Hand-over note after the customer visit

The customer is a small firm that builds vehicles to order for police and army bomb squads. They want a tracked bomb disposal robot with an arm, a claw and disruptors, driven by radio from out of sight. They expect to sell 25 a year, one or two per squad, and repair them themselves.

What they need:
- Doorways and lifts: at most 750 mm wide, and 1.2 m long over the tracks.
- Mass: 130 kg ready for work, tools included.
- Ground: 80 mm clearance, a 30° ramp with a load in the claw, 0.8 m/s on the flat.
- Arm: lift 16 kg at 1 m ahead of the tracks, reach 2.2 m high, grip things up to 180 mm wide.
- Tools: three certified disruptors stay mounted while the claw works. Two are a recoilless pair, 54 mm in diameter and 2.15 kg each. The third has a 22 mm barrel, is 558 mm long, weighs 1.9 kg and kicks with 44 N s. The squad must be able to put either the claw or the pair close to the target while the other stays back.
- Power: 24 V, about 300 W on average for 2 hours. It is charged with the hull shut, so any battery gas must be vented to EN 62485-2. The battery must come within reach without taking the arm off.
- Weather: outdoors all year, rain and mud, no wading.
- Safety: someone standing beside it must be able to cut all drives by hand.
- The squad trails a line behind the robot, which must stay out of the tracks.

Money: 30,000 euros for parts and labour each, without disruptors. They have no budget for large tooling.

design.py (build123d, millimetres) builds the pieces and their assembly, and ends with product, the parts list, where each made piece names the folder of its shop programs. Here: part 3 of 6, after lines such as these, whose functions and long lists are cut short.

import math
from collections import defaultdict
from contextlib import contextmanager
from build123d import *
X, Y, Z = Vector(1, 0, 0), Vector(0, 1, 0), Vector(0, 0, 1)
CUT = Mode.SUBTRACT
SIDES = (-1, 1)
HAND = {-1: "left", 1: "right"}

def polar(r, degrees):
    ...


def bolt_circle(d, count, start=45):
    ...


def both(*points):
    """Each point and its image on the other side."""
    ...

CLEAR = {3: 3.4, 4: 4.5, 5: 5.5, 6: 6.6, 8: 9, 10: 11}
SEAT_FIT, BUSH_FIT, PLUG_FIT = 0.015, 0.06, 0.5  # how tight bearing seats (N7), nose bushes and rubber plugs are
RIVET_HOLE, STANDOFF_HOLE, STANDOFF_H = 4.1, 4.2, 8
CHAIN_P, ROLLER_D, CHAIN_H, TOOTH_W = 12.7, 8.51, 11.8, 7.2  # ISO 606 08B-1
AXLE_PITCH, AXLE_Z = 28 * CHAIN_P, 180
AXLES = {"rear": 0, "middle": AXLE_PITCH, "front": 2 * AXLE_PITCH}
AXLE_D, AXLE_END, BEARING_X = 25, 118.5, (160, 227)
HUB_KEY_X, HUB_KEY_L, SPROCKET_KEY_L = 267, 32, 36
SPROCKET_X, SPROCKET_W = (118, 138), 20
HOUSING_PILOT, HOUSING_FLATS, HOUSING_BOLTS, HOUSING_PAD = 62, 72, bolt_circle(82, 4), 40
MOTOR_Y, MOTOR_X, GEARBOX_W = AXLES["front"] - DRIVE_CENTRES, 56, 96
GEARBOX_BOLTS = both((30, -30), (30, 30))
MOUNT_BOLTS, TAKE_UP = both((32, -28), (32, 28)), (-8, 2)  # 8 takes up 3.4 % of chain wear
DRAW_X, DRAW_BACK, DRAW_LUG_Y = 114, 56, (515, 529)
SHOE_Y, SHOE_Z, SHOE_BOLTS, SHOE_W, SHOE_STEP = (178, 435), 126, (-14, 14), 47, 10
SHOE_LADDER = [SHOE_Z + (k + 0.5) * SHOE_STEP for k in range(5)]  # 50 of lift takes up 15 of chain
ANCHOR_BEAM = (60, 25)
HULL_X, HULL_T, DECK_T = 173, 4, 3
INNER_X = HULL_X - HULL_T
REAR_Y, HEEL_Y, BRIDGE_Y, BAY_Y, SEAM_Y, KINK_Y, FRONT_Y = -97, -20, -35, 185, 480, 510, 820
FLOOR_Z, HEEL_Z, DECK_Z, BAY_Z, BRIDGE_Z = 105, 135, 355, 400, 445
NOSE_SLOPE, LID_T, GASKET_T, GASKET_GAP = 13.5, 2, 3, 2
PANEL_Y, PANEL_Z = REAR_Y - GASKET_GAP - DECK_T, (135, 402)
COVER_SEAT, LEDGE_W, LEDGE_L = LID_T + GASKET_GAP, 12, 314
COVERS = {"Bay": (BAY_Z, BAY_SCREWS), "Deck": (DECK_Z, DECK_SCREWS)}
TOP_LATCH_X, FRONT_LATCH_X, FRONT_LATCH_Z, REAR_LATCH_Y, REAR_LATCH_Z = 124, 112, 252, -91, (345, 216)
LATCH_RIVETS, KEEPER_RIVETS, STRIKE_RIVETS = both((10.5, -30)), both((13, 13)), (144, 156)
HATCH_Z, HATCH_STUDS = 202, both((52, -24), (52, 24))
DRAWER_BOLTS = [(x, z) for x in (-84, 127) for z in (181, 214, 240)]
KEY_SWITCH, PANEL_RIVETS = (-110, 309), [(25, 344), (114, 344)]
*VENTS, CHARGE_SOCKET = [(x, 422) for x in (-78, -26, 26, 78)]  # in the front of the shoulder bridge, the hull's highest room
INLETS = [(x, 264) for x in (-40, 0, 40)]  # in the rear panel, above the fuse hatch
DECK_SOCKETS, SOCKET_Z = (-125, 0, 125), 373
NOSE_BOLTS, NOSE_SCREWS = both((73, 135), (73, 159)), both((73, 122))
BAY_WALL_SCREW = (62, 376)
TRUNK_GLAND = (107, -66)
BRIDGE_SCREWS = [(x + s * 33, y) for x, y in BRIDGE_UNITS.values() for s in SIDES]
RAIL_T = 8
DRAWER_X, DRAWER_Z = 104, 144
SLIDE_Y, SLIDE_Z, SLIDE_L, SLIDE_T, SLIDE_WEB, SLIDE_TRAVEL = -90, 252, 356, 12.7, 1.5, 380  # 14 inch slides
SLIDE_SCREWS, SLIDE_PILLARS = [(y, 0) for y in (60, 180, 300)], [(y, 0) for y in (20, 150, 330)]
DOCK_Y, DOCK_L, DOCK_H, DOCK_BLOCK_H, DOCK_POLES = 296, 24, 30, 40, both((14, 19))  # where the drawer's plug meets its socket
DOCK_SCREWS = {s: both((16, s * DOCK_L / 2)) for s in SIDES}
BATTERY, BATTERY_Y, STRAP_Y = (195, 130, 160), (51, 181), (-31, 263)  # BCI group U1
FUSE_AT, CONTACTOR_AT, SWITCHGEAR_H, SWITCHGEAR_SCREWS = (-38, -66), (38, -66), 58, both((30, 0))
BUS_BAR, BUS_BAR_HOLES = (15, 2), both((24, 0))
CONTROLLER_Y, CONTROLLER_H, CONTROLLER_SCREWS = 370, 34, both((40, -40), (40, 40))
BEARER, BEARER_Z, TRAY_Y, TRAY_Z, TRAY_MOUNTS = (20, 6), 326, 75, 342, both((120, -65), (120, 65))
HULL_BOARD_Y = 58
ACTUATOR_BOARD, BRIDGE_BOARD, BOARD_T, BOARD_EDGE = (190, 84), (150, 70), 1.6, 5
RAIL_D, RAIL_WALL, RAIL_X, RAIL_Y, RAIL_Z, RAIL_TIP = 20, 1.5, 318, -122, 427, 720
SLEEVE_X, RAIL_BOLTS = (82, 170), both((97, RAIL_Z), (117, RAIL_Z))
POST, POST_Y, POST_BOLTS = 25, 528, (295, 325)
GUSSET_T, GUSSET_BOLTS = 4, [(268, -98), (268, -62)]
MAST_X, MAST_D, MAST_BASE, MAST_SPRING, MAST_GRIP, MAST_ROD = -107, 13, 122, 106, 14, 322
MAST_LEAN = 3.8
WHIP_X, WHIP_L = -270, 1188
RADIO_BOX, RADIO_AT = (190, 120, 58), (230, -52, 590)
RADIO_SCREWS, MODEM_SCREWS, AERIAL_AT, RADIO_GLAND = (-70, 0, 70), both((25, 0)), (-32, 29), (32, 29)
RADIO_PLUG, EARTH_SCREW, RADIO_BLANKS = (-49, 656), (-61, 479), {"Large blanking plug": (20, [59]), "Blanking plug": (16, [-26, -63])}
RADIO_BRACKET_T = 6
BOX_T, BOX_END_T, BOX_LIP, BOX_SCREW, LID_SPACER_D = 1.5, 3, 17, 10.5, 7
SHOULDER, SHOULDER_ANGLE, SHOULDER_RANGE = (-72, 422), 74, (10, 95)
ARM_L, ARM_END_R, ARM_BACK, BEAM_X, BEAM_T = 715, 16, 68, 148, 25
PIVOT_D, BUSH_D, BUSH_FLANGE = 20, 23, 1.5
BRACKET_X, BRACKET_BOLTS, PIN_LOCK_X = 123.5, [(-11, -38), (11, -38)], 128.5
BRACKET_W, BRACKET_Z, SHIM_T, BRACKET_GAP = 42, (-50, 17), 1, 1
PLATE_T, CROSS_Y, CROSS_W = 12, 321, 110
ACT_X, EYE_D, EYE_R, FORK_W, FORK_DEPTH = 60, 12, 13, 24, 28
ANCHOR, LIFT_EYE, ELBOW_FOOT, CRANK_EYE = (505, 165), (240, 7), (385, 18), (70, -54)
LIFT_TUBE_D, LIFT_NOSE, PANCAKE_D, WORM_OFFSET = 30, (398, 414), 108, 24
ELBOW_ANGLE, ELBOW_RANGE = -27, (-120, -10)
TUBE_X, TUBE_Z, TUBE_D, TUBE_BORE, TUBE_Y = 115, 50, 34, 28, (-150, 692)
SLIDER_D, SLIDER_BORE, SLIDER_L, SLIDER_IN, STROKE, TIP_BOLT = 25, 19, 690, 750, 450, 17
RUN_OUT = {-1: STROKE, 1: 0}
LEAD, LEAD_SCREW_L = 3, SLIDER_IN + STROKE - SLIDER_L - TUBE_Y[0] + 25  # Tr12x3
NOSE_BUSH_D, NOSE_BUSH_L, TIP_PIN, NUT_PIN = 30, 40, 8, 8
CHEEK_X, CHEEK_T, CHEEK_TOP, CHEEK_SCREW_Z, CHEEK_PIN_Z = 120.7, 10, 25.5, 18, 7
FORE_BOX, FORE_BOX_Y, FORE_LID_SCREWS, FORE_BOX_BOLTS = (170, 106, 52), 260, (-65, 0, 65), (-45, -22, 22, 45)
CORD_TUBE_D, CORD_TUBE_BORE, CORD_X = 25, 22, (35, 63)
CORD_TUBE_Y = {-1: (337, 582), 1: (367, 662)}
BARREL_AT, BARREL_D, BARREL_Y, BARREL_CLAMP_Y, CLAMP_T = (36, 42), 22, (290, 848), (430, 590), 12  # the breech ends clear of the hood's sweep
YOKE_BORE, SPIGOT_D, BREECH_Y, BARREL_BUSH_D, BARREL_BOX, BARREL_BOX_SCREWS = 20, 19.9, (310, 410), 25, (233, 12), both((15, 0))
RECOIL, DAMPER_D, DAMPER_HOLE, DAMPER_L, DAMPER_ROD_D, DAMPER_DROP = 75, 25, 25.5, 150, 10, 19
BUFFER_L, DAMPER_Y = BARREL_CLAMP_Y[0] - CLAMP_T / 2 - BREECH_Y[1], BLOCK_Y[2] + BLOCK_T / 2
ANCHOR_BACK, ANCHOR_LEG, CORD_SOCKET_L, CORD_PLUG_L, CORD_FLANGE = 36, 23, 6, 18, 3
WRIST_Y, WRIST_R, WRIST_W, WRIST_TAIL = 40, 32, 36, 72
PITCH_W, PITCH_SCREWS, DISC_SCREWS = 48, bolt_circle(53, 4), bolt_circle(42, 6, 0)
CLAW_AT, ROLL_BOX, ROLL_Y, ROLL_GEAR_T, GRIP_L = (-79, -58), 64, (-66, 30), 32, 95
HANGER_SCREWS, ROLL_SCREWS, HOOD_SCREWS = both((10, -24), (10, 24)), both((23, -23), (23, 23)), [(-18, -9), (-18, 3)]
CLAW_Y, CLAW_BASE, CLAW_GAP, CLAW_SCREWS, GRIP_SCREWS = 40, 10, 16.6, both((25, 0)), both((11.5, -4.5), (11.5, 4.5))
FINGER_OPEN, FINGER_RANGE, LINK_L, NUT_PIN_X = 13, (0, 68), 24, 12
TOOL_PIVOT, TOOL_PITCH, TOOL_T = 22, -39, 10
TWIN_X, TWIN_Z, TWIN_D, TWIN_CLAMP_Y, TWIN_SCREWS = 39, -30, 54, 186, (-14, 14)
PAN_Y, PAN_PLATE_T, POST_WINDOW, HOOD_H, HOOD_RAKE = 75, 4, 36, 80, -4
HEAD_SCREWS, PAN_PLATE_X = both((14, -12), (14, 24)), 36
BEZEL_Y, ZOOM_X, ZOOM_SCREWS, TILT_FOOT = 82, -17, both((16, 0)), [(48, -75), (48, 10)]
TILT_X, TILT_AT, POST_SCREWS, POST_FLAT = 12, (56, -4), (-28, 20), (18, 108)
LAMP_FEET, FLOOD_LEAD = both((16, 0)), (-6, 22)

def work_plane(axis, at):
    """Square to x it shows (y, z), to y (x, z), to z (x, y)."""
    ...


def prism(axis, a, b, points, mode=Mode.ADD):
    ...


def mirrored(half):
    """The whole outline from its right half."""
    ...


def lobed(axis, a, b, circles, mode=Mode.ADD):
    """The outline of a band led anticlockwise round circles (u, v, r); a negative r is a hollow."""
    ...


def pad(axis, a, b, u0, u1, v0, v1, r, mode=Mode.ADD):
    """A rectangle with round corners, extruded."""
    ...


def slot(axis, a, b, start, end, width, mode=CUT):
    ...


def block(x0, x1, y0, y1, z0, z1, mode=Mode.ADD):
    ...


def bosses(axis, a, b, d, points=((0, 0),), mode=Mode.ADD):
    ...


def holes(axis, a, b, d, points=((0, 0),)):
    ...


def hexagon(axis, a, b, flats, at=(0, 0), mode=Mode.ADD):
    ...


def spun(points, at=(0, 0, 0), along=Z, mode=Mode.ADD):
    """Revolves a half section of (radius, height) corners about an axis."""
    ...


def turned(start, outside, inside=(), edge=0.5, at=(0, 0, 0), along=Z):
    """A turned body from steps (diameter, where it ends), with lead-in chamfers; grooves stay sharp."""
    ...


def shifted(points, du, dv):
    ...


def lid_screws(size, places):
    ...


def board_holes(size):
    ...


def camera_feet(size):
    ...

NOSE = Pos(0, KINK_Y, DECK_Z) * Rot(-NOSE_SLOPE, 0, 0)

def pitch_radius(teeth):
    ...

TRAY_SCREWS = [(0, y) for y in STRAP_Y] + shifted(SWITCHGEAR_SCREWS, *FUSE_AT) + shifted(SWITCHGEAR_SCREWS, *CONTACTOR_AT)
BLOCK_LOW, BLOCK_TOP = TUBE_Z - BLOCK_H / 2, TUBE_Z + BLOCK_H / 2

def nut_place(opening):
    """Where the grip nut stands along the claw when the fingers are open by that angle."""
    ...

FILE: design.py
def make_sprocket(teeth, bore, key, keyways=SIDES):
    r = pitch_radius(teeth)
    with BuildPart() as sprocket:
        prism("z", 0, TOOTH_W, [polar(r + rise, 90 + (k + f) * 360 / teeth) for k in range(teeth) for f, rise in ((0.3, -1), (0.45, 3), (0.55, 3), (0.7, -1))])
        holes("z", 0, TOOTH_W, ROLLER_D + 0.1, bolt_circle(2 * r, teeth, 90))
        bosses("z", 0, SPROCKET_W, bore + 17)
        holes("z", 0, SPROCKET_W, bore)
        for s in keyways:
            block(-key / 2, key / 2, 0, s * (bore / 2 + 0.3 * key + 0.9), 0, SPROCKET_W, CUT)
    return sprocket.part


def make_chain(small, large, centres):
    """The large sprocket stands at the origin, the small one behind it."""
    r, big = pitch_radius(small), pitch_radius(large)
    lean = math.degrees(math.asin((big - r) / centres))
    wraps, run = ((90 + lean) * large / 360, (90 - lean) * small / 360), centres * math.cos(math.radians(lean)) / CHAIN_P
    count = round(sum(wraps) + run)
    leave, land = Vector(*polar(big, 90 + lean)), Vector(-centres, 0) + Vector(*polar(r, 90 + lean))
    upper = []
    for k in range(count + 1):
        if k <= wraps[0]:
            upper.append(Vector(*polar(big, k * 360 / large)))
        elif count - k <= wraps[1]:
            upper.append(Vector(-centres, 0) + Vector(*polar(r, 180 - (count - k) * 360 / small)))
        else:
            upper.append(leave + (land - leave) * ((k - wraps[0]) / (count - sum(wraps))))
    rollers = upper + [Vector(p.X, -p.Y) for p in upper[-2:0:-1]]
    outward = [(rollers[(k + 1) % len(rollers)] - rollers[k - 1]).normalized().cross(Z) for k in range(len(rollers))]
    with BuildPart() as chain:
        for s in SIDES:
            for edge, mode in ((1, Mode.ADD), (-1, CUT)):
                prism("x", s * 3.9, s * 7.2, [tuple(p + n * (edge * CHAIN_H / 2))[:2] for p, n in zip(rollers, outward)], mode)
        bosses("x", -3.9, 3.9, ROLLER_D, [tuple(p) for p in rollers])
    return chain.part


def make_drive_gearmotor():
    half = GEARBOX_W / 2
    with BuildPart() as motor:
        pad("x", -half, half, -42, 43, -42, 80, 10)
        turned(43, [(90, 170), (76, 198)], edge=2, at=(0, 0, 38), along=Y)
        holes("x", -half, half, 25)
        for s in SIDES:
            holes("x", s * half, s * (half - 15), 6, GEARBOX_BOLTS)
    return motor.part


def make_drive_shaft():
    seat = SPROCKET_X[0]
    with BuildPart() as shaft:
        turned(MOTOR_X - 40, [(24.94, seat), (16.97, seat + SPROCKET_W - 0.5)])
        block(-2.5, 2.5, 0, 10.5, seat + 1, seat + SPROCKET_W - 2)
        holes("z", seat + 3, seat + SPROCKET_W, 6)
    return shaft.part


def fork(way):
    """A clevis about the origin, whose shank points along y (way = 1) or against it."""
    half = FORK_W / 2
    prism("x", -half, half, [(-way * 13, -half, 10), (way * (FORK_DEPTH + 10), -half), (way * (FORK_DEPTH + 10), half), (-way * 13, half, 10)])
    block(-PLATE_T / 2 - 0.4, PLATE_T / 2 + 0.4, -way * 14, way * FORK_DEPTH, -half, half, CUT)
    holes("x", -half, half, EYE_D)


def make_lift_actuator():
    with BuildPart() as case:
        fork(1)
        lobed("y", FORK_DEPTH, 64, [(0, 0, 26), (0, -54, 34)])
        turned(64, [(62, 155)], edge=3, at=(0, 0, -54), along=Y)
        turned(64, [(LIFT_TUBE_D, LIFT_NOSE[0]), (33, LIFT_NOSE[1])], edge=1, along=Y)
        holes("y", 50, LIFT_NOSE[1], 24.1)
    return case.part


def actuator_rod(d, length):
    with BuildPart() as rod:
        fork(-1)
        bosses("y", -length, -FORK_DEPTH - 10, d)
    return rod.part


def make_lift_actuator_rod():
    return actuator_rod(24, 405)


def make_elbow_actuator():
    with BuildPart() as case:
        fork(1)
        pad("x", -21, 21, FORK_DEPTH, 96, -20, 44, 4)
        turned(96, [(27, 213)], edge=1, along=Y)
        holes("y", 32, 213, 21.1)
    return case.part


def make_elbow_actuator_rod():
    return actuator_rod(21, 219)


def make_pancake_motor():
    r = PANCAKE_D / 2
    with BuildPart() as motor:
        spun([(0, 0), (19, 0), (19, 3), (r - 7, 3, 2), (r - 6, 9), (r, 9, 1), (r, 13, 1), (r - 2, 13), (r - 2, 17), (r, 17, 1), (r, 21, 1), (r - 8, 21), (r - 10, 35, 5),
              (34, 36), (32, 46, 4), (11, 46), (9, 51, 2), (0, 51)])
        bosses("z", 21, 23.5, 6, bolt_circle(PANCAKE_D - 8, 6, 30))  # the screws that hold the two shells together
        bosses("z", 46, 48.5, 11, both((20, 0)))  # brush caps
    return motor.part


def make_extender_gearbox():
    """y = 0 is the outer tube's rear end."""
    with BuildPart() as case:
        pad("x", -21, 21, -62, 0, -21, 44, 4)
        pad("y", 0, 24, -21, 25, -21, 21, 6)
        slot("x", -6, 6, (-60, 0), (-88, 0), 22, Mode.ADD)
        holes("x", -6, 6, 10, [(-88, 0)])
        holes("y", 0, 24, TUBE_D)
        holes("y", -50, 0, 12.06)
        holes("y", -30, -19.9, 24)
        holes("x", 0, 25, 6, [(12, 0)])
    return case.part


def make_lead_screw():
    with BuildPart() as screw:
        turned(-48, [(12, -29.95), (22, -19.95), (12, LEAD_SCREW_L)], along=Y)
    return screw.part


def make_lead_nut():
    """Tightened by its flats and pinned, before its tube goes into the outer one."""
    with BuildPart() as nut:
        turned(-30, [(TUBE_BORE - 0.2, 0), (20, 15)], [(12, 15)], along=Y)
        for s in SIDES:
            block(s * 12, s * 15, -12, 0, -15, 15, CUT)
        holes("z", 0, 10, 3, [(0, NUT_PIN)])
    return nut.part


def make_pitch_gearmotor():
    """The worm turns the first of two hardened spur stages, and sees a twelfth of the output's torque."""
    with BuildPart() as case:
        pad("x", 0, PITCH_W, -28, 28, -78, 26, 6)
        turned(28, [(36, 128)], edge=2, at=(PITCH_W / 2, 0, -58), along=-Y)
        holes("x", 0, PITCH_W, 25.06)
        holes("x", 0, PITCH_W, CLEAR[5], PITCH_SCREWS)
    return case.part


def hollow_output(steps, flat):
    with BuildPart() as hub:
        turned(0, steps, [(15, steps[-1][1])], edge=0)
        block(-6, 6, flat, 8, 5, steps[-1][1])
    return hub.part


def make_pitch_output():
    return hollow_output([(25, PITCH_W + 1)], 6.02)


def make_roll_gearmotor():
    """A spur stage on the hollow shaft; its planetary gear motor lies under the roll housing."""
    with BuildPart() as case:
        prism("y", -ROLL_GEAR_T, 0, mirrored([(18, -68, 10), (30, -28, 6), (30, 30, 4)]))
        turned(0, [(32, 96)], edge=1.5, at=(0, 0, -50), along=Y)
        holes("y", -ROLL_GEAR_T, 0, 25.06)
        holes("y", -3, 0, 46)
        holes("y", -ROLL_GEAR_T, 0, CLEAR[4], ROLL_SCREWS)
    return case.part


def make_roll_output():
    return hollow_output([(43, 2), (25, ROLL_GEAR_T + 1)], 6.22)


def make_grip_gearmotor():
    with BuildPart() as case:
        turned(-GRIP_L, [(32, 0), (12, 4)], along=Y)
        holes("y", -10, 4, 8.06)
        holes("y", -8, -3.9, 13)
        holes("y", -8, 0, 3, GRIP_SCREWS)
    return case.part


def make_grip_screw():
    with BuildPart() as screw:
        turned(-7.95, [(12, -3.95), (8, 53)], edge=0.3, along=Y)
    return screw.part


def make_head_gearmotor():
    with BuildPart() as case:
        pad("z", -34, 0, -20, 20, -20, 36, 4)
        turned(36, [(31, 92)], edge=1.5, at=(0, 0, -17), along=Y)
        holes("z", -34, 0, 12.02)
        holes("z", -10, 0, 4, HEAD_SCREWS)
    return case.part


def make_head_shaft(length):
    with BuildPart() as shaft:
        turned(-34, [(11.96, length)], [(7.5, length)])
        block(-5, 5, -7, -5, 6, length, CUT)
    return shaft.part


# Bought electrics, cameras and tools, by their outsides

BATTERY_POLES, SWITCHGEAR_POLES, CONTROLLER_POLES = both((72, 25)), both((14, 0)), both((14, 28))  # minus, plus
COLLAR_H, STUD_H, LUG_T = 3, 13, 1.2


def terminals(level, poles):
    bosses("z", level, level + COLLAR_H, 16, poles)
    bosses("z", level, level + STUD_H, 6, poles)


def make_battery():
    """The plus post has the larger collar."""
    x, y, h = BATTERY[0] / 2, BATTERY[1] / 2, BATTERY[2]
    with BuildPart() as battery:
        pad("x", -x, x, -y, y, 0, h, 3)
        terminals(h, BATTERY_POLES)
        bosses("z", h, h + COLLAR_H, 18, BATTERY_POLES[1:])
    return battery.part


def make_switchgear():
    """The outside of the fuse block and of the contactor."""
    with BuildPart() as unit:
        pad("z", 0, 3, -37, 37, -12, 12, 5)
        pad("z", 3, SWITCHGEAR_H, -24.5, 24.5, -18, 20, 5)
        terminals(SWITCHGEAR_H, SWITCHGEAR_POLES)
        holes("z", 0, 3, CLEAR[5], SWITCHGEAR_SCREWS)
    return unit.part


def make_terminal_boot():
    """Grips the stud's tip, and covers collar, nut and lug; the cable leaves along y."""
    with BuildPart() as boot:
        spun([(0, 0), (10.5, 0), (10.5, STUD_H + 3, 3), (0, STUD_H + 3)])
        prism("y", 0, 19, mirrored([(9.5, 0), (9.5, STUD_H + 3.5, 5)]))
        holes("z", 0, STUD_H - 2.4, 18.4)
        holes("z", 0, STUD_H, 6 - PLUG_FIT)
        prism("y", 4, 19, mirrored([(8, 0), (8, STUD_H + 2, 3.5)]), CUT)
    return boot.part


def make_bar_sleeve():
    """As shrunk on the bus bar; its ends lie inside the two boots."""
    half, t = BUS_BAR[0] / 2, BUS_BAR[1]
    with BuildPart() as sleeve:
        pad("x", -14, 14, -half - 0.4, half + 0.4, -0.4, t + 0.4, 0.4)
        block(-14, 14, -half, half, 0, t, CUT)
    return sleeve.part


def make_drawer_plug():
    """Its shrouded contacts float, and find the socket as the drawer shuts."""
    with BuildPart() as plug:
        pad("z", 0, DOCK_H, -23, 23, -DOCK_L, 0, 2)
        for x, z in DOCK_POLES:
            turned(0, [(12, 16)], edge=2, at=(x, 0, z), along=Y)
        holes("z", 0, 8, 4, DOCK_SCREWS[-1])
    return plug.part


DOCK_RISE = DRAWER_Z + DECK_T - FLOOR_Z - HULL_T - DOCK_BLOCK_H


def make_drawer_socket():
    with BuildPart() as socket:
        pad("z", 0, DOCK_H + DOCK_RISE, -23, 23, 1, DOCK_L, 2)
        holes("y", 0, 18, 12.4, shifted(DOCK_POLES, 0, DOCK_RISE))
        holes("z", 0, 8, 4, DOCK_SCREWS[1])
    return socket.part


def make_drive_controller():
    with BuildPart() as unit:
        pad("z", 0, CONTROLLER_H, -57, 57, -46, 46, 3)
        with Locations(*both(*[(x, 6, CONTROLLER_H + 5) for x in (34, 43, 52)])):
            Box(3, 66, 10)
        terminals(CONTROLLER_H, CONTROLLER_POLES)
        holes("z", 0, 10, 5, CONTROLLER_SCREWS)
    return unit.part


def make_key_switch():
    with BuildPart() as switch:
        turned(-32, [(17, -12), (20, 0), (38, 4), (30, 22)], edge=1)
        pad("x", -1, 1, -11, 11, 20, 44, 6)
    return switch.part


def make_stop_button():
    with BuildPart() as button:
        spun([(0, -26), (10, -26), (10, -12), (11, -12), (11, 0), (15, 0), (15, 8), (10, 8), (10, 16), (20, 16), (20, 29, 8), (0, 29)])
    return button.part


def make_radio_plug():
    """An angled plug on its jam-nut socket; the cable leaves along x."""
    with BuildPart() as plug:
        turned(-12, [(20, 0), (28, 4), (24, 32)], edge=1.5)
        turned(0, [(18, 22), (13, 30)], edge=1, at=(0, 0, 20), along=X)
    return plug.part


def make_deck_socket():
    with BuildPart() as socket:
        turned(-12, [(20, 0), (30, 3), (22, 16)])
    return socket.part


def make_deck_plug():
    with BuildPart() as plug:
        turned(4, [(32, 22), (27, 42), (29, 48), (18, 58)], edge=1)
        holes("z", 4, 16, 22)
    return plug.part


def make_camera(size, across=False, plate=False):
    """A cube on a foot; the lens looks along y, inside a ring of lamps."""
    half = size / 2
    feet = [p[::-1] if across else p for p in camera_feet(size)]
    with BuildPart() as camera:
        pad("y", -half, half, -half, half, 1, size + 2, 3)
        pad("z", 0, 2, *((-half - 12, half + 12, -12, 12) if across else (3 - half, half - 3, -half - 12, half + 12)), 3)
        if plate:
            pad("z", 0, 2, -half - 12, half + 12, -half - 12, half + 12, 3)
        holes("y", half - 3, half, 0.4 * size, [(0, half + 2)])
        holes("y", half - 1.5, half, 4, shifted(bolt_circle(0.72 * size, 10), 0, half + 2))
        holes("y", half - 0.6, half, 4.5, both((half - 4, 5.5), (half - 4, size - 2.5)))  # the sunk screws of its face
        holes("z", 0, 2, CLEAR[4], feet)
    return camera.part


def make_microphone():
    with BuildPart() as unit:
        pad("y", -22, 22, -27, 27, 1, 60, 3)
        pad("z", 0, 2, -45, 45, -12, 12, 3)
        pad("y", -34, -22, -20, 20, 12, 50, 3)
        holes("y", 20, 22, 3, shifted(bolt_circle(16, 6) + [(0, 0)], 0, 32))
        holes("z", 0, 2, CLEAR[4], [p[::-1] for p in camera_feet(54)])
    return unit.part


def make_zoom_camera():
    """x = 0 is its mounting face."""
    with BuildPart() as camera:
        pad("y", -45, 27, -50, 0, -26, 26, 3)
        turned(27, [(40, 45)], edge=1, at=(-25, 0, 0), along=Y)
        holes("y", 42, 45, 26, [(-25, 0)])
        holes("y", 43.5, 45, 3.5, shifted(bolt_circle(32, 12), -25, 0))  # a ring of lamps that tilts with the view
        holes("x", -9, 0, 4, ZOOM_SCREWS)
    return camera.part


def make_flood_lamp():
    with BuildPart() as lamp:
        spun([(0, -26), (9, -26), (11, -19), (30, -16, 10), (35, 2), (37, 2), (37, 16, 2), (32, 16), (32, 13), (0, 13)], (0, 0, 39), Y)
        pad("z", 0, 10, -23, 23, -10, 10, 3)
        holes("z", 0, 8, 4, LAMP_FEET)
    return lamp.part


def make_spot_lamp():
    with BuildPart() as lamp:
        pad("y", -32, 44, -38, 38, 0, 62, 3)
        holes("z", 0, 8, 4, LAMP_FEET)
    return lamp.part


def make_lamp_lens(d, high):
    with BuildPart() as lens:
        spun([(0, 0), (d / 2, 0), (d / 2, high, 1), (d / 2 - 6, high), (d / 2 - 7, high - 2), (0, high)])
    return lens.part


def make_horn_speaker():
    """Stands on the left gusset, midway between its screws."""
    with BuildPart() as horn:
        spun([(0, -26.5), (15, -26.5), (15, -28), (24, -28, 4), (26, -6), (35, 66), (39, 68), (39, 78), (35, 78), (22, 14), (10, 14), (8, 60, 3), (0, 60)], (HORN_X, 0, HORN_Z), Y)
        with Locations(*[Pos(HORN_X, 0, HORN_Z) * Rot(0, turn, 0) * Pos(0, 30, 30.5) * Rot(7, 0, 0) for turn in (-25, 0, 25)]):
            Box(2.5, 72, 3)  # ribs
        pad("z", 0, 7, -30, 10, -26, 26, 6)
        turned(7, [(22, 13), (14, 18), (22, 27), (14, 42)], edge=2, at=(-18, 0, 0))
        holes("z", 0, 7, 5, HORN_FEET)
    return horn.part


HORN_X, HORN_Z, HORN_FEET = -2, 58, [(0, -18), (0, 18)]
HORN_AT = (-GUSSET_BOLTS[0][0], GUSSET_BOLTS[0][1] + 18, RAIL_Z + GUSSET_T / 2)


def make_radio_modem():
    with BuildPart() as modem:
        pad("z", 0, 34, -36, 36, -40, 40, 4)
        holes("z", 0, 8, 4, MODEM_SCREWS)
    return modem.part


def make_rod_aerial():
    with BuildPart() as aerial:
        spun([(0, -9), (8, -9), (8, 0), (11, 0), (11, 4), (7, 4), (7, 12), (9, 12), (9, 28), (7.5, 30), (7, 205), (8, 207), (8, 222), (6.5, 224), (6, 320), (7, 322),
              (7, 335), (5, 338), (4.5, 418, 3), (0, 418)])
    return aerial.part


def make_whip_aerial():
    with BuildPart() as aerial:
        spun([(0, 0), (9, 0), (9, 22), (4, 36), (1.3, 40), (1.3, WHIP_L - 6), (3, WHIP_L - 5), (3, WHIP_L, 2), (0, WHIP_L)])
        holes("z", 0, 14, 6)
    return aerial.part

def make_mast_spring():
    """A barrel spring, whose end coils grip the spigot of the base and the rod."""
    coils, steps, wire, neck = 21, 12, 3.8, MAST_D / 2 + 1.87
    path = []
    for k in range(coils * steps + 1):
        f = k / coils / steps
        free = min(max((f - 0.1) / 0.8, 0), 1)
        radius = neck + 10 * abs(math.sin(math.pi * free)) ** 1.2
        path.append((Rot(MAST_LEAN * free, 0, 0) * Pos(*polar(radius, 360 * k / steps), (f - 0.5) * (MAST_SPRING - wire))).position)
    with BuildPart() as spring:
        with BuildLine() as coil:
            Spline(*path)
        with BuildSketch(Plane(coil.line @ 0, z_dir=coil.line % 0)):
            Circle(wire / 2)
        sweep(is_frenet=True)
    return spring.part


def make_tether_hook():
    """A swivel snap on a shackle, whose pin is the y axis."""
    with BuildPart() as hook:
        slot("y", -10, 10, (0, 0), (16, 0), 10, Mode.ADD)
        block(-6, 16, -6.5, 6.5, -6, 6, CUT)
        holes("y", -10, 10, 5.2)
        turned(18, [(8, 28), (11, 58)], edge=1, along=X)
        with Locations(Pos(68, 0, 0) * Rot(90, 0, 0)):
            Torus(11, 3)
    return hook.part


def make_recoilless_disruptor():
    """The outside of a certified unit; y = 0 is the middle of its clamp."""
    with BuildPart() as unit:
        turned(-104, [(22, -92), (TWIN_D - 6, -78), (TWIN_D, 16)], edge=2, along=Y)
        for s in SIDES:
            turned(-190, [(16, -182), (32, -152), (24, 16)], edge=2, at=(0, 0, s * 52), along=Y)
        block(-10, 10, 14, 16, -52, 52)
        holes("y", -190, -170, 10, [(0, s * 52) for s in SIDES])  # the nozzles
        bosses("y", -94.5, -92, 7, bolt_circle(34, 6, 0))  # the breech cap's screws
    return unit.part


def make_disruptor_head():
    with BuildPart() as head:
        pad("y", 16, 62, -22, 22, -70, 70, 10)
        pad("y", 20, 66, -14, 14, 68, 92, 3)
        turned(62, [(36, 90), (28, 132)], edge=1.5, along=Y)
        bosses("x", -23.5, 23.5, 7, [(y, s * 40) for y in (28, 50) for s in SIDES])  # screw heads
    return head.part


def make_barrel_disruptor():
    """The outside of a certified unit."""
    rear, front = BARREL_Y
    with BuildPart() as unit:
        turned(rear, [(SPIGOT_D, BREECH_Y[0]), (34, BREECH_Y[1]), (BARREL_D, front)], edge=1, along=Y)
        holes("y", front - 25, front, 16)
    return unit.part


def make_barrel_bush():
    with BuildPart() as bush:
        turned(-CLAMP_T, [(BARREL_BUSH_D, 0), (32, BUSH_FLANGE)], [(BARREL_D + 0.2, BUSH_FLANGE)], edge=0.3)
    return bush.part


def make_recoil_damper():
    """z = 0 is the back of its flange. A shot of 44 N s gives barrel and yoke 387 J."""
    with BuildPart() as body:
        turned(-DAMPER_L, [(DAMPER_D - 2, -45), (DAMPER_D, 0)], edge=1)
        hexagon("z", 0, 6, 30)
        holes("z", -RECOIL - 20, 6, DAMPER_ROD_D + 0.06)
    return body.part


def make_recoil_damper_rod():
    shoulder = BREECH_Y[0] - CLAMP_T - DAMPER_Y
    with BuildPart() as rod:
        turned(-20, [(DAMPER_ROD_D, shoulder), (8, shoulder + 11)])
        for s in SIDES:
            block(s * 4, s * 6, -5, 5, shoulder - 9, shoulder - 3, CUT)  # spanner flats
    return rod.part


def make_barrel_junction_box():
    """On the outside of the right cheek."""
    with BuildPart() as box:
        pad("x", 0, 26, -25, 25, -26, 13, 4)
        holes("x", 0, 26, CLEAR[4], BARREL_BOX_SCREWS)
    return box.part


def make_tool_junction_box():
    """Hangs on the tip bolt under the left sliding tube."""
    with BuildPart() as box:
        pad("x", -24, 30, -100, -34, -68, -14, 4)
        prism("x", -10, 10, [(10, 0), (-24, 0), (-40, -15), (-36, -16), (-23, -3), (10, -3)])
        holes("z", -3, 0, CLEAR[6])
    return box.part


def make_wrist_connector():
    """An inline plug pair in its clip, whose tapped foot takes the tip bolt."""
    with BuildPart() as pair:
        turned(-66, [(13, -54), (18, -36), (21, -18), (18, 6), (21, 18), (13, 28)], edge=1, at=(CONNECTOR_AT[0], 0, CONNECTOR_AT[1]), along=Y)
        block(CONNECTOR_AT[0] - 2, 8, -7, 7, 0, 7)
        block(CONNECTOR_AT[0] - 2, CONNECTOR_AT[0] + 2, -7, 7, 0, CONNECTOR_AT[1])
        holes("z", 0, 7, 6)
    return pair.part


CONNECTOR_AT = (-8, 24)


def cord_ends(s):
    """Where a coiled cord starts in its tube, and where it ends in its plug."""
    return CORD_TUBE_Y[s][0], SLIDER_IN + RUN_OUT[s] - TIP_BOLT - ANCHOR_BACK - CORD_PLUG_L


def make_cord_socket():
    """M12 x 1 to IEC 61076-2; z = 0 is the back of the anchor, where its jam nut bears."""
    with BuildPart() as socket:
        turned(-11, [(12, 2)], edge=0)
        hexagon("z", 2, CORD_SOCKET_L, 15)
    return socket.part


def make_cord_plug():
    """The coupling nut at a cord's front end, which screws on the socket and carries the cord's pull."""
    with BuildPart() as plug:
        turned(-CORD_PLUG_L, [(15, -4)])
        holes("z", -11.5, -4, 12)
    return plug.part


def make_coiled_cord(s):
    """The flange of its moulded bung bears on the cord tube's rear end."""
    turns, length = 30, cord_ends(s)[1] - cord_ends(s)[0]
    rise = (length - 14) / turns
    with BuildPart() as cord:
        with BuildLine() as coil:
            Helix(rise, turns * rise, 7.6, center=(0, 0, 8))
        with BuildSketch(Plane(coil.line @ 0, z_dir=coil.line % 0)):
            Circle(2.7)
        sweep(is_frenet=True)
        turned(-CORD_FLANGE, [(CORD_TUBE_D, 0), (CORD_TUBE_BORE, 12)], edge=0)
        bosses("z", length - 10, length, 21.5)
    return cord.part


# Placing. Each copy is placed where the fitter puts it on, so the lines below are also the order of assembly.

PLACES, BODIES, HOLDS = defaultdict(list), defaultdict(list), {}
JOINS, JOINTS, LOOPS, COUPLES, SPRINGS, BENCH = [], [], [], [], [], [[]]


def facing(at, out):
    return Plane(at, z_dir=out).location


def join(kind, first, others):
    JOINS.extend([first, other, kind] for other in ([others] if isinstance(others, str) else others))


class Link:
    """A body, and a frame in which its pieces are placed."""

    def __init__(self, body, frame=Location()):
        self.body, self.frame = body, frame

    def at(self, place=Location(), body=None):
        return Link(body or self.body, self.frame * place)

    def point(self, *p):
        return [round(v, 3) for v in (self.frame * Pos(*p)).position]

    def way(self, v):
        return [round(c, 6) for c in (self.frame * Pos(v)).position - self.frame.position]

    def place(self, piece, at=Location()):
        PLACES[piece].append(self.frame * at)
        BODIES[self.body].append(f"{piece}-{len(PLACES[piece])}")
        return BODIES[self.body][-1]

    def put(self, names, *moves, **how):
        """One step; the moves lead from the copies' place outward."""
        if len(moves) == 1:
            how.update({"from": self.way(moves[0].normalized()), "travel": round(moves[0].length, 1)})
        elif moves:
            how["path"] = [self.way(move) for move in moves]
        BENCH[-1].append({"put": list(names), **how})

    def fit(self, piece, at=Location(), *moves, **how):
        names = [self.place(piece, p) for p in (at if isinstance(at, list) else [at])]
        self.put(names, *moves, **how)
        return names if isinstance(at, list) else names[0]

    def fasten(self, piece, out, level, points, *moves):
        """Screws, nuts or rivets on a face at that level, which looks along out."""
        axis = "x" if out.X else "y" if out.Y else "z"
        length = piece.rpartition("x")[2]
        moves = moves or [out * (int(length) + 2 if length.isdigit() else 16)]
        return self.fit(piece, [facing(work_plane(axis, level).from_local_coords(p[:2]), out) for p in points], *moves)

    def clinch(self, sheet, d, out, level, points):
        join("press", sheet, self.fasten(f"Clinch nut M{d}", out, level, points))

    def tie(self, name, on, at, out, along, d):
        """A stuck-on mount, for a tie round a bundle of that diameter."""
        mount = self.fit("Tie mount", Plane(at, x_dir=along.cross(out), z_dir=out).location, out * 30)
        join("glue", on, mount)
        HOLDS[name] = {"tie": mount, "at": self.point(*(Vector(at) + out * (4.7 + d / 2))), "along": self.way(along)}

    @contextmanager
    def aside(self, name, *moves, **how):
        """What is fitted inside this block is built on the bench, and then put on as one."""
        BENCH.append([])
        yield
        steps = BENCH.pop()
        BENCH[-1].append({"group": name, "steps": steps})
        self.put(["@" + name], *moves, **how)

    def joint(self, name, kind, body, place, axis, **more):
        child = self.at(place, body)
        JOINTS.append({"name": name, "type": kind, "on": self.body, "moves": body, "at": child.point(0, 0, 0), "axis": child.way(axis), **more})
        return child


def from_pose(limits, drawn):
    return [round(v - drawn, 2) for v in limits]


HERE, ALONG, OUTWARD = Location(), Rot(-90, 0, 0), {s: Rot(0, s * 90, 0) for s in SIDES}
FLIP = {1: HERE, -1: Rot(0, 180, 0)}
hull = Link("hull")
lower = hull.joint("shoulder", "hinge", "lower arm", Pos(0, *SHOULDER) * Rot(SHOULDER_ANGLE, 0, 0), X, range=from_pose(SHOULDER_RANGE, SHOULDER_ANGLE))
fore = lower.joint("elbow", "hinge", "forearm", Pos(0, ARM_L, 0) * Rot(ELBOW_ANGLE, 0, 0), X, range=from_pose(ELBOW_RANGE, ELBOW_ANGLE))
slider = {s: fore.joint(f"{HAND[s]} extension", "slide", f"{HAND[s]} slider", Pos(s * TUBE_X, SLIDER_IN + RUN_OUT[s], TUBE_Z), Y, range=from_pose((0, STROKE), RUN_OUT[s])) for s in SIDES}
wrist = slider[1].joint("wrist pitch", "hinge", "wrist", Pos(0, WRIST_Y, 0), X, range=[-60, 60])
claw = wrist.joint("claw roll", "hinge", "claw", Pos(CLAW_AT[0], 0, CLAW_AT[1]), Y, range=[-180, 180])
grip = claw.joint("grip", "slide", "grip nut", Pos(0, nut_place(FINGER_OPEN), 0), Y, range=from_pose(map(nut_place, FINGER_RANGE), nut_place(FINGER_OPEN)))
tool = slider[-1].joint("disruptor pitch", "hinge", "disruptors", Pos(0, TOOL_PIVOT, 0) * Rot(TOOL_PITCH, 0, 0), X, range=[-10, 95], holds_by=["Tool stem-1", "Tool plate-1"])
barrel = fore.joint("barrel recoil", "slide", "barrel", Pos(TUBE_X + BARREL_AT[0], BARREL_CLAMP_Y[0], TUBE_Z + BARREL_AT[1]), Y, range=[-RECOIL, 0],
                    holds_by=["Recoil damper-1", "Recoil damper rod-1"]).at(Pos(0, -BARREL_CLAMP_Y[0], 0))
pan = fore.joint("camera pan", "hinge", "camera head", Pos(0, PAN_Y, BLOCK_TOP + PAN_PLATE_T + 1), Z, range=[-170, 170])
head = pan.at(Pos(0, 0, HOOD_H) * Rot(HOOD_RAKE, 0, 0))
zoom = head.joint("camera tilt", "hinge", "zoom camera", Pos(0, *TILT_AT), X, range=[-45, 45])  # in the hood's open mouth
arm_box = lower.at(Pos(0, CROSS_Y, ARM_BACK))
fore_box = fore.at(Pos(0, FORE_BOX_Y, BLOCK_LOW) * FLIP[-1])
radio = hull.at(Plane((RADIO_AT[0] + RADIO_BOX[2], *RADIO_AT[1:]), x_dir=Z, z_dir=-X).location)
drawer = hull.at(Pos(0, 0, DRAWER_Z + DECK_T))
nose = hull.at(NOSE)
FLOOR_TOP = FLOOR_Z + HULL_T
TILT_MOTOR = Plane((TILT_X + DECK_T, *TILT_AT), x_dir=-Z, z_dir=-X).location
BATTERIES = [Pos(0, BATTERY_Y[0], 0) * Rot(0, 0, 180), Pos(0, BATTERY_Y[1], 0)]  # the rear one is turned round, so that the link on the right joins its minus to the other's plus
controller = hull.at(Pos(0, CONTROLLER_Y, FLOOR_TOP))
dock_plug, dock_socket = drawer.at(Pos(0, DOCK_Y, 0)), hull.at(Pos(0, DOCK_Y, FLOOR_TOP + DOCK_BLOCK_H))
radio_plug = hull.at(Plane((RADIO_AT[0] - RADIO_BRACKET_T, *RADIO_PLUG), x_dir=-Z, z_dir=-X).location)
barrel_box = fore.at(Pos(CHEEK_X + CHEEK_T, *BARREL_BOX))
STUDS = {(copy, s): unit.at(Pos(*pole, level) * Rot(0, 0, turn)) for copy, unit, level, poles, turns in (  # the cable leaves along y
    ("Battery-1", drawer.at(BATTERIES[0]), BATTERY[2], BATTERY_POLES, (180, 0)),
    ("Battery-2", drawer.at(BATTERIES[1]), BATTERY[2], BATTERY_POLES, (0, 180)),
    ("Main fuse-1", drawer.at(Pos(*FUSE_AT)), SWITCHGEAR_H, SWITCHGEAR_POLES, (45, -90)),
    ("Contactor-1", drawer.at(Pos(*CONTACTOR_AT)), SWITCHGEAR_H, SWITCHGEAR_POLES, (90, -45)),  # the outer lugs, up to 38 long, slant forward to the tray's sides
    ("Drive controller-1", controller, CONTROLLER_H, CONTROLLER_POLES, (180, 180))) for s, pole, turn in zip(SIDES, poles, turns)}
BAR_STUDS = ("Main fuse-1", 1), ("Contactor-1", -1)


def fit_bearing(size, fixed, turning, at, way, housing, shaft):
    rings = [fixed.place(f"Bearing {size} outer ring", at), turning.place(f"Bearing {size} inner ring", at)]
    fixed.put(rings, way)
    join("press", housing, rings[0])
    join("press", shaft, rings[1])


def fit_board(link, sheet, piece, size):
    """On standoffs in a sheet whose far face is z = 0."""
    join("press", sheet, link.fit("Standoff", [Pos(*p) for p in board_holes(size)], -Z * 12))
    link.fit(piece, Pos(0, 0, STANDOFF_H), Z * 70)
    link.fasten("Cap screw M3x6", Z, STANDOFF_H + BOARD_T, board_holes(size))


def fit_through(link, piece, at, out, wall, d, *onward):
    """A panel part with a lock nut behind the wall."""
    link.fit(piece, facing(at, out), out * 40)
    link.fit(f"Panel nut M{d}", facing(Vector(at) - out * wall, -out), -out * 32, *onward)


def fit_gland(link, name, at, out, wall, *onward):
    piece = "Cable gland" if name in ("hull", "arm in", "arm out", "forearm in", "extenders", "head", "sight", "tools") else "Reducing gland"
    fit_through(link, piece, at, out, wall, 16, *onward)
    HOLDS[name + " gland"] = {"by": f"{piece}-{len(PLACES[piece])}", "at": link.point(*(Vector(at) + out * 12)), "along": link.way(out)}


def fit_box(link, piece, size, screws, glands):
    box, rim = link.fit(piece), size[2] - GASKET_GAP
    for s in SIDES:
        join("weld", box, link.fit(piece + " end", Rot(0, 0, 90 - 90 * s) * Pos((size[0] - BOX_END_T) / 2, 0, 0), X * (s * 20)))  # TIG, unbroken, from outside
    for s in SIDES:
        nuts = [facing((x, y, rim - BOX_T), -Z) for x, y in lid_screws(size, screws) if y * s > 0]
        join("press", box, link.fit("Clinch nut M4", nuts, -Z * 5, Y * (-s * 20), Z * 20))
    for name, (place, wall) in glands.items():
        fit_gland(link, name, (place, wall * size[1] / 2, size[2] / 2), Y * wall, BOX_T)
    return box


def seal_box(link, piece, size, screws):
    join("glue", f"{piece}-1", link.fit(piece + " gasket", Pos(0, 0, size[2] - GASKET_GAP), Z * 30))
    join("glue", f"{piece}-1", link.fasten("Lid spacer", Z, size[2] - GASKET_GAP, lid_screws(size, screws)))  # stuck on with the gasket, or they would drop out of a box that hangs


def fit_camera(link, piece, size, across=False, screw=8):
    link.fit(piece, HERE, Z * 40)
    link.fasten(f"Button screw M4x{screw}", Z, 2, [p[::-1] if across else p for p in camera_feet(size)])


def fit_clevis_pin(link, s, way):
    """Through a fork about the link's origin, from the robot's middle outward."""
    link.fit("Clevis pin", Pos(-s * FORK_W / 2, 0, 0) * OUTWARD[-s], X * (-s * ACT_X))
    clip = link.fit("E-clip", Plane((s * (FORK_W / 2 + 0.22), 0, 0), x_dir=-way, z_dir=X * s).location, way * 25)
    join("snap", f"Clevis pin-{len(PLACES['Clevis pin'])}", clip)


def actuator(name, base, foot, arm, eye, swing):
    """The case and the rod of a screw actuator from foot on base to eye on arm, which swings by so many degrees."""
    def reach(angle):
        return (base.frame.inverse() * arm.frame * Rot(angle, 0, 0) * Pos(*eye)).position - Vector(foot)

    def slope(angle):
        return math.degrees(math.atan2(reach(angle).Z, reach(angle).Y))
    slopes = [slope(a) for a in range(swing[0], swing[1] + 1)]
    case = base.joint(f"{name} swing", "hinge", name, Pos(*foot) * Rot(slope(0), 0, 0), X, range=from_pose((min(slopes) - 0.2, max(slopes) + 0.2), slope(0)))
    rod = case.joint(f"{name} stroke", "slide", f"{name} rod", Pos(0, reach(0).length, 0), Y, range=from_pose((reach(swing[0]).length - 0.5, reach(swing[1]).length + 0.5), reach(0).length))
    LOOPS.append({"between": [rod.body, arm.body], "at": arm.point(*eye), "axis": [1, 0, 0]})
    return case, rod


lift = {s: actuator(f"{HAND[s]} lift actuator", hull, (s * ACT_X, *ANCHOR), lower, (s * ACT_X, *LIFT_EYE), from_pose(SHOULDER_RANGE, SHOULDER_ANGLE)) for s in SIDES}
bend = {s: actuator(f"{HAND[s]} elbow actuator", lower, (s * ACT_X, *ELBOW_FOOT), fore, (s * ACT_X, *CRANK_EYE), from_pose(ELBOW_RANGE, ELBOW_ANGLE)) for s in SIDES}


def weld_hull():
    floor, beam_top = hull.fit("Hull floor"), FLOOR_TOP + ANCHOR_BEAM[1]
    beam = hull.fit("Anchor beam", Pos(0, ANCHOR[0], (FLOOR_TOP + beam_top) / 2), Z * 200)
    join("weld", beam, [floor, *hull.fit("Anchor lug", [Pos(s * ACT_X, *ANCHOR) for s in SIDES], Z * 150)])
    join("weld", beam, hull.fit("Draw lug", [Pos(s * DRAW_X, 0, AXLE_Z) for s in SIDES], Z * 150))
    left = hull.fit("Hull side", Pos(HULL_T / 2 - HULL_X, 0, 0), -X * 60)
    bearers = hull.fit("Tray bearer", [Pos(0, TRAY_Y + y, BEARER_Z) for x, y in TRAY_MOUNTS if x > 0], X * 400)
    with hull.aside("top frame", Z * 110):
        frame = hull.fit("Top frame")
        for z, screws in COVERS.values():
            hull.clinch(frame, 5, -Z, z - COVER_SEAT - DECK_T, screws)
    with hull.aside("bridge", Z * 80):
        bridge = hull.fit("Shoulder bridge")
        hull.clinch(bridge, 6, Y, REAR_Y + DECK_T, RAIL_BOLTS)
        hull.clinch(bridge, 4, -Z, BRIDGE_Z - DECK_T, BRIDGE_SCREWS)
    right = hull.fit("Hull side", Pos(HULL_X - HULL_T / 2, 0, 0), X * 60)
    front = nose.fit("Lid ledge", Pos(0, LEDGE_L + 1.6 - LEDGE_W / 2, -COVER_SEAT), Z * 40)
    join("weld", frame, bridge)
    for s, side in zip(SIDES, (left, right)):
        ledge = nose.fit("Lid ledge", Pos(s * (INNER_X - LEDGE_W / 2), 1 + LEDGE_L / 2, -COVER_SEAT) * Rot(0, 0, 90), Z * 40)
        join("weld", side, [floor, beam, *bearers, bridge, frame, ledge])  # TIG; the bridge from outside only, as the shoulder bracket stands in its corner
        join("weld", ledge, front)
        join("weld", hull.fit("Corner plate", Pos(s * (BRACKET_X - BRACKET_GAP + DECK_T / 2), 0, 0), Z * 60), [bridge, frame])
        hull.clinch(side, 6, X * -s, s * INNER_X, [(POST_Y, z) for z in POST_BOLTS])
        hull.clinch(side, 5, X * -s, s * INNER_X, [BAY_WALL_SCREW])
        hull.fasten("Button screw M5x10", X * s, s * HULL_X, [BAY_WALL_SCREW])
        hull.tie(f"{HAND[s]} wall", side, (s * INNER_X, 240, 305), X * -s, Y, 6.5 + 3.5 * s)
        hull.tie(f"{HAND[s]} beam", beam, (s * 20, ANCHOR[0], beam_top), Z, Y, 12)
    hull.tie("left nose", left, (-INNER_X, 580, 290), X, Y, 3)


def fit_axle(s, which):
    name, (inner, outer), count = f"{HAND[s]} {which} wheel", BEARING_X, len(PLACES["Stub axle"]) + 1
    place = Pos(0, AXLES[which], AXLE_Z) * OUTWARD[s]
    fixed = hull.at(place)
    wheel = hull.joint(f"{HAND[s]} drive" if which == "front" else name, "hinge", name, place * Pos(0, 0, HULL_X + 25), Z * -s).at(Pos(0, 0, -HULL_X - 25))
    with fixed.aside(f"{HAND[s]} {which} axle", Z * 80):
        housing = fixed.fit("Axle housing")
        fit_bearing(6205, fixed, wheel, Pos(0, 0, inner), -Z * 30, housing, f"Stub axle-{count}")
        wheel.fit("Stub axle", HERE, Z * 150)
        fit_bearing(6205, fixed, wheel, Pos(0, 0, outer), Z * 100, housing, f"Stub axle-{count}")
        for z, way in ((inner - 2, -Z), (outer + 15, Z)):
            wheel.fit("Bearing spacer", Pos(0, 0, z), way * 90)
        join("press", housing, fixed.fit("Axle seal", Pos(0, 0, outer + 17), Z * 90))
        wheel.fit("Axle key", Pos(0, AXLE_D / 2 - 4, HUB_KEY_X), Y * 60)
        for turn in (0, 180):
            wheel.at(Rot(0, 0, turn)).fit("Sprocket key", Pos(0, AXLE_D / 2 - 4, AXLE_END), Y * 60)
    fixed.fasten("Cap screw M6x20", Z, HULL_X + 8, HOUSING_BOLTS)
    stack = {"rear": ("Link sprocket", "Rear axle spacer"), "middle": ("Link sprocket", "Link sprocket"), "front": ("Drive sprocket", "Link sprocket")}[which]
    sprockets = [wheel.fit(stack[k], Pos(0, 0, SPROCKET_X[k]), -Z * 45) for k in (1, 0)][::-1]
    wheel.fit("Axle end washer", Pos(0, 0, SPROCKET_X[0] - 3), -Z * 20)
    wheel.fasten("Hex bolt M8x20", -Z, SPROCKET_X[0] - 3, [(0, 0)])
    return wheel, sprockets


def fit_drive_motor(s):
    """The draw bolt pulls the motor back until its chain is taut, and then carries the chain's pull; a nut locks it to the lug."""
    mount, face = hull.at(Pos(s * MOTOR_X, MOTOR_Y, AXLE_Z)), GEARBOX_W / 2 + HULL_T
    shaft = mount.joint(f"{HAND[s]} motor", "hinge", f"{HAND[s]} motor shaft", OUTWARD[s] * Rot(0, 0, 180), Z * -s).at(Pos(0, 0, -MOTOR_X))
    with mount.aside(f"{HAND[s]} drive motor", Z * 5, -Y * 12, Z * 275):
        mount.clinch(mount.fit("Motor mount", Rot(0, 0, 90 - 90 * s)), 6, Z, FLOOR_TOP + HULL_T - AXLE_Z, MOUNT_BOLTS)
        mount.put([mount.place("Drive gearmotor"), shaft.place("Drive shaft")], Z * 120)
        mount.fasten("Button screw M6x16", X * -s, -s * face, GEARBOX_BOLTS[:2])
        mount.fasten("Hex bolt M6x16", X * s, s * face, GEARBOX_BOLTS[1::2])
        mount.fit("Draw block", Pos(s * (DRAW_X - MOTOR_X), 0, 0), X * (s * 40))
        mount.fasten("Hex bolt M6x30", X * s, s * (face + PLATE_T), GEARBOX_BOLTS[::2])
        pinion = shaft.fit("Motor sprocket", Pos(0, 0, SPROCKET_X[0]), Z * 30)
        shaft.fit("Large washer M6", Pos(0, 0, SPROCKET_X[1]), Z * 20)
        shaft.fasten("Hex bolt M6x16", Z, SPROCKET_X[1] + 2, [(0, 0)])
    hull.fasten("Draw nut", Y, DRAW_LUG_Y[1], [(s * DRAW_X, AXLE_Z)], Y * 3, Z * 200)
    hull.fasten("Hex bolt M6x50", -Y, DRAW_LUG_Y[0], [(s * DRAW_X, AXLE_Z)], -Y * 110, Z * 200)
    mount.fasten("Washer M6", -Z, FLOOR_Z - AXLE_Z, MOUNT_BOLTS)
    mount.fasten("Hex bolt M6x16", -Z, FLOOR_Z - AXLE_Z - 1.6, MOUNT_BOLTS)
    return pinion


def fit_drive_train():
    axles = {}
    for s in SIDES:
        hull.fit("Bearing rail", Pos(s * (INNER_X - RAIL_T / 2), 0, 0), X * (-s * 40), Z * 60, -Y * 900)
        axles.update({(s, which): fit_axle(s, which) for which in AXLES})
        way = X * (-s * 60), Z * 90, Y * 100, Z * 280
        hull.fit("Chain shoe", [Pos(s * (INNER_X - RAIL_T - SHOE_W / 2), y, SHOE_Z) for y in SHOE_Y], *way)
        for piece, lifted in (("Washer M6", 0), ("Cap screw M6x55", 1.6)):
            hull.fasten(piece, X * -s, s * (INNER_X - RAIL_T - SHOE_W - lifted), [(y + k, SHOE_LADDER[0]) for y in SHOE_Y for k in SHOE_BOLTS], *way)
    with hull.aside("motor rest", -Y * 30, Z * 200):
        rest = hull.fit("Motor rest", Pos(0, FRONT_Y - HULL_T, 0))
        for d, points in ((6, NOSE_BOLTS), (4, NOSE_SCREWS)):
            hull.clinch(rest, d, -Y, FRONT_Y - HULL_T - DECK_T, points)
    hull.fasten("Hex bolt M6x12", Y, FRONT_Y, NOSE_BOLTS)
    hull.fasten("Button screw M4x10", Y, FRONT_Y, NOSE_SCREWS)
    pinions = {s: fit_drive_motor(s) for s in SIDES}
    for s in SIDES:
        side, (rear, middle, front) = HAND[s], (axles[s, which][1] for which in AXLES)
        for piece, plane, axle, follows, drive, pair in (("Drive chain", 0, "front", "motor", "drive", [pinions[s], front[0]]),
                                                         ("Link chain", 1, "front", "middle wheel", "drive", [middle[1], front[1]]),
                                                         ("Link chain", 0, "middle", "rear wheel", "middle wheel", [rear[0], middle[0]])):
            chain = hull.fit(piece, Pos(s * (SPROCKET_X[plane] + TOOTH_W / 2), AXLES[axle], AXLE_Z), in_place="wound")
            COUPLES.append({"follows": f"{side} {follows}", "drive": f"{side} {drive}", "between": pair, "belt": chain})
    return [axle[0] for axle in axles.values()]


def cover_terminals(*units):
    studs = {key: stud for key, stud in STUDS.items() if key[0] in units}
    hull.fit("Terminal nut", [stud.frame * Pos(0, 0, COLLAR_H + (BUS_BAR[1] if key in BAR_STUDS else LUG_T)) for key, stud in studs.items()], Z * 230)
    for (unit, _), boot in zip(studs, hull.fit("Terminal boot", [stud.frame for stud in studs.values()], Z * 230)):
        join("press", unit, boot)


def fit_drawer():
    """It runs out 380 on slides that lock there, and unplugs itself on the way."""
    with hull.aside("battery drawer", -Y * 430):
        tray = hull.fit("Battery tray", Pos(0, 0, DRAWER_Z))
        hull.clinch(tray, 5, -Z, DRAWER_Z, TRAY_SCREWS)
        hull.clinch(tray, 6, Y, PANEL_Y + 2 * DECK_T, DRAWER_BOLTS)
        for s in SIDES:
            slide = hull.at(Pos(s * DRAWER_X, SLIDE_Y, SLIDE_Z) * FLIP[s])
            with slide.aside(f"{HAND[s]} slide", X * 60):
                slide.put([slide.place(f"Slide {member} member") for member in ("inner", "middle", "outer")])
                slide.fit("Slide pillar", [Pos(SLIDE_T, *p) * OUTWARD[1] for p in SLIDE_PILLARS], X * 20)
                slide.fasten("Button screw M5x10", -X, SLIDE_T - SLIDE_WEB, SLIDE_PILLARS)
            slide.fasten("Button screw M4x8", -X, -DECK_T, SLIDE_SCREWS)
        dock_plug.fit("Drawer plug", HERE, Z * 40)
        dock_plug.fasten("Button screw M4x10", -Z, -DECK_T, DOCK_SCREWS[-1])
        for place in BATTERIES:
            drawer.fit("Battery", place, Z * 180)
        drawer.fit("Battery strap", HERE, Z * 180)
        drawer.fasten("Cap screw M5x8", Z, 2, TRAY_SCREWS[:2])
        for k, (name, y) in enumerate((("rear", 40), ("front", 190)), 1):
            drawer.tie(f"battery {name}", f"Battery-{k}", (38, y, BATTERY[2]), Z, Y, 9)
            drawer.tie(f"control {name}", f"Battery-{k}", (-38, y, BATTERY[2]), Z, Y, 5)
        drawer.fit("Main fuse", Pos(*FUSE_AT), Z * 180)
        drawer.fit("Contactor", Pos(*CONTACTOR_AT), Z * 180)
        drawer.fasten("Cap screw M5x8", Z, 3, TRAY_SCREWS[2:])
        link = drawer.at(Pos(0, FUSE_AT[1], SWITCHGEAR_H + COLLAR_H))
        with link.aside("bus bar", Z * 120):
            join("press", link.fit("Bus bar"), link.fit("Bar sleeve", HERE, X * 50))  # shrunk on
        cover_terminals("Battery-1", "Battery-2", "Main fuse-1", "Contactor-1")
        with hull.aside("rear panel", -Y * 50):
            panel = hull.fit("Rear panel", Pos(0, PANEL_Y, 0))
            join("press", panel, hull.fit("Hatch stud", [facing((x, PANEL_Y + DECK_T, HATCH_Z + z), -Y) for x, z in HATCH_STUDS], Y * 20))
            hull.fit("Latch strike", [Pos(0, PANEL_Y, z) * FLIP[s] for s in SIDES for z in REAR_LATCH_Z], -Y * 20)
            hull.fasten("Rivet 4x6", -Y, PANEL_Y - 3, both(*[(x, z) for x in STRIKE_RIVETS for z in REAR_LATCH_Z]))
            hull.fasten("Rivet 4x3", -Y, PANEL_Y, PANEL_RIVETS)
            join("glue", panel, hull.fit("Panel gasket", Pos(0, PANEL_Y + DECK_T, 0), Y * 20))
            fit_through(hull, "Key switch", (KEY_SWITCH[0], PANEL_Y, KEY_SWITCH[1]), -Y, DECK_T, 20)
            hull.fit("Battery vent", [Plane((x, PANEL_Y, z), x_dir=Z, z_dir=-Y).location for x, z in INLETS], -Y * 40)  # louvres down
            hull.fasten("Panel nut M20", Y, PANEL_Y + DECK_T, INLETS)
        hull.fasten("Hex bolt M6x12", -Y, PANEL_Y, DRAWER_BOLTS)
    for s in SIDES:
        hull.fasten("Button screw M6x16", X * s, s * HULL_X, shifted(SLIDE_PILLARS, SLIDE_Y, SLIDE_Z))


def fit_hull_inside():
    controller.fit("Drive controller", HERE, Z * 40, -Y * 540)
    controller.fasten("Button screw M5x12", -Z, -HULL_T, CONTROLLER_SCREWS)
    dock_socket.fit("Socket block", Pos(0, 0, -DOCK_BLOCK_H), Z * 260)
    dock_socket.fit("Drawer socket", HERE, Z * 220)
    dock_socket.fasten("Cap screw M4x50", -Z, -DOCK_BLOCK_H - HULL_T, DOCK_SCREWS[1])
    cover_terminals("Drive controller-1")
    for s, (case, rod) in lift.items():
        case.put([case.place("Lift actuator"), rod.place("Lift actuator rod")], Y * 400)
        fit_clevis_pin(case, s, -Y)
    for s in SIDES:
        shoulder = hull.at(Pos(0, *SHOULDER) * Rot(0, 0, 90 - 90 * s))
        bracket = shoulder.fit("Shoulder bracket", HERE, Z * 90)
        shoulder.fit("Shoulder shim", Pos(INNER_X - SHIM_T / 2, 0, 0), Z * 90)
        shoulder.fasten("Button screw M10x20", X, HULL_X, BRACKET_BOLTS)
        join("glue", bracket, shoulder.fit("Bracket seal", in_place="poured"))
    fit_gland(hull, "hull", (*TRUNK_GLAND, BRIDGE_Z), Z, DECK_T, -Z * 60, -Y * 90)
    fit_through(hull, "Charging socket", (CHARGE_SOCKET[0], BRIDGE_Y, CHARGE_SOCKET[1]), Y, DECK_T, 20, -Z * 60, -Y * 90)
    for x, z in VENTS:
        fit_through(hull, "Battery vent", (x, BRIDGE_Y, z), Y, DECK_T, 20, -Z * 60, -Y * 90)
    for x in DECK_SOCKETS:
        fit_through(hull, "Deck socket", (x, BAY_Y, SOCKET_Z), Y, DECK_T, 20, Z * 60)
    fit_drawer()
    for k, (s, z) in enumerate((s, z) for s in SIDES for z in REAR_LATCH_Z):
        fit_latch(Plane((s * HULL_X, REAR_LATCH_Y, z), x_dir=Z * s, z_dir=X * s).location, HULL_T, f"Latch strike-{k + 1}")
    hull.fit("Rubber mount", [Pos(x, TRAY_Y + y, BEARER_Z + BEARER[1]) for x, y in TRAY_MOUNTS], Z * 90)
    with hull.aside("electronics tray", Z * 70):
        fit_board(hull.at(Pos(0, HULL_BOARD_Y, TRAY_Z)), hull.fit("Electronics tray", Pos(0, TRAY_Y, TRAY_Z)), "Actuator board", ACTUATOR_BOARD)
        for s in SIDES:
            hull.tie(f"{HAND[s]} tray", "Electronics tray-1", (s * 95, TRAY_Y + 62, TRAY_Z + 2), Z, Y, 5)
    hull.fasten("Button screw M4x8", Z, TRAY_Z + 2, shifted(TRAY_MOUNTS, 0, TRAY_Y))


def fit_latch(place, wall, catch):
    join("clamp", hull.at(place).fit("Latch", HERE, Z * 20), catch)  # its bail pulls over centre
    hull.at(place).fasten(f"Rivet 4x{wall + 1.5}", Z, 1.5, LATCH_RIVETS)
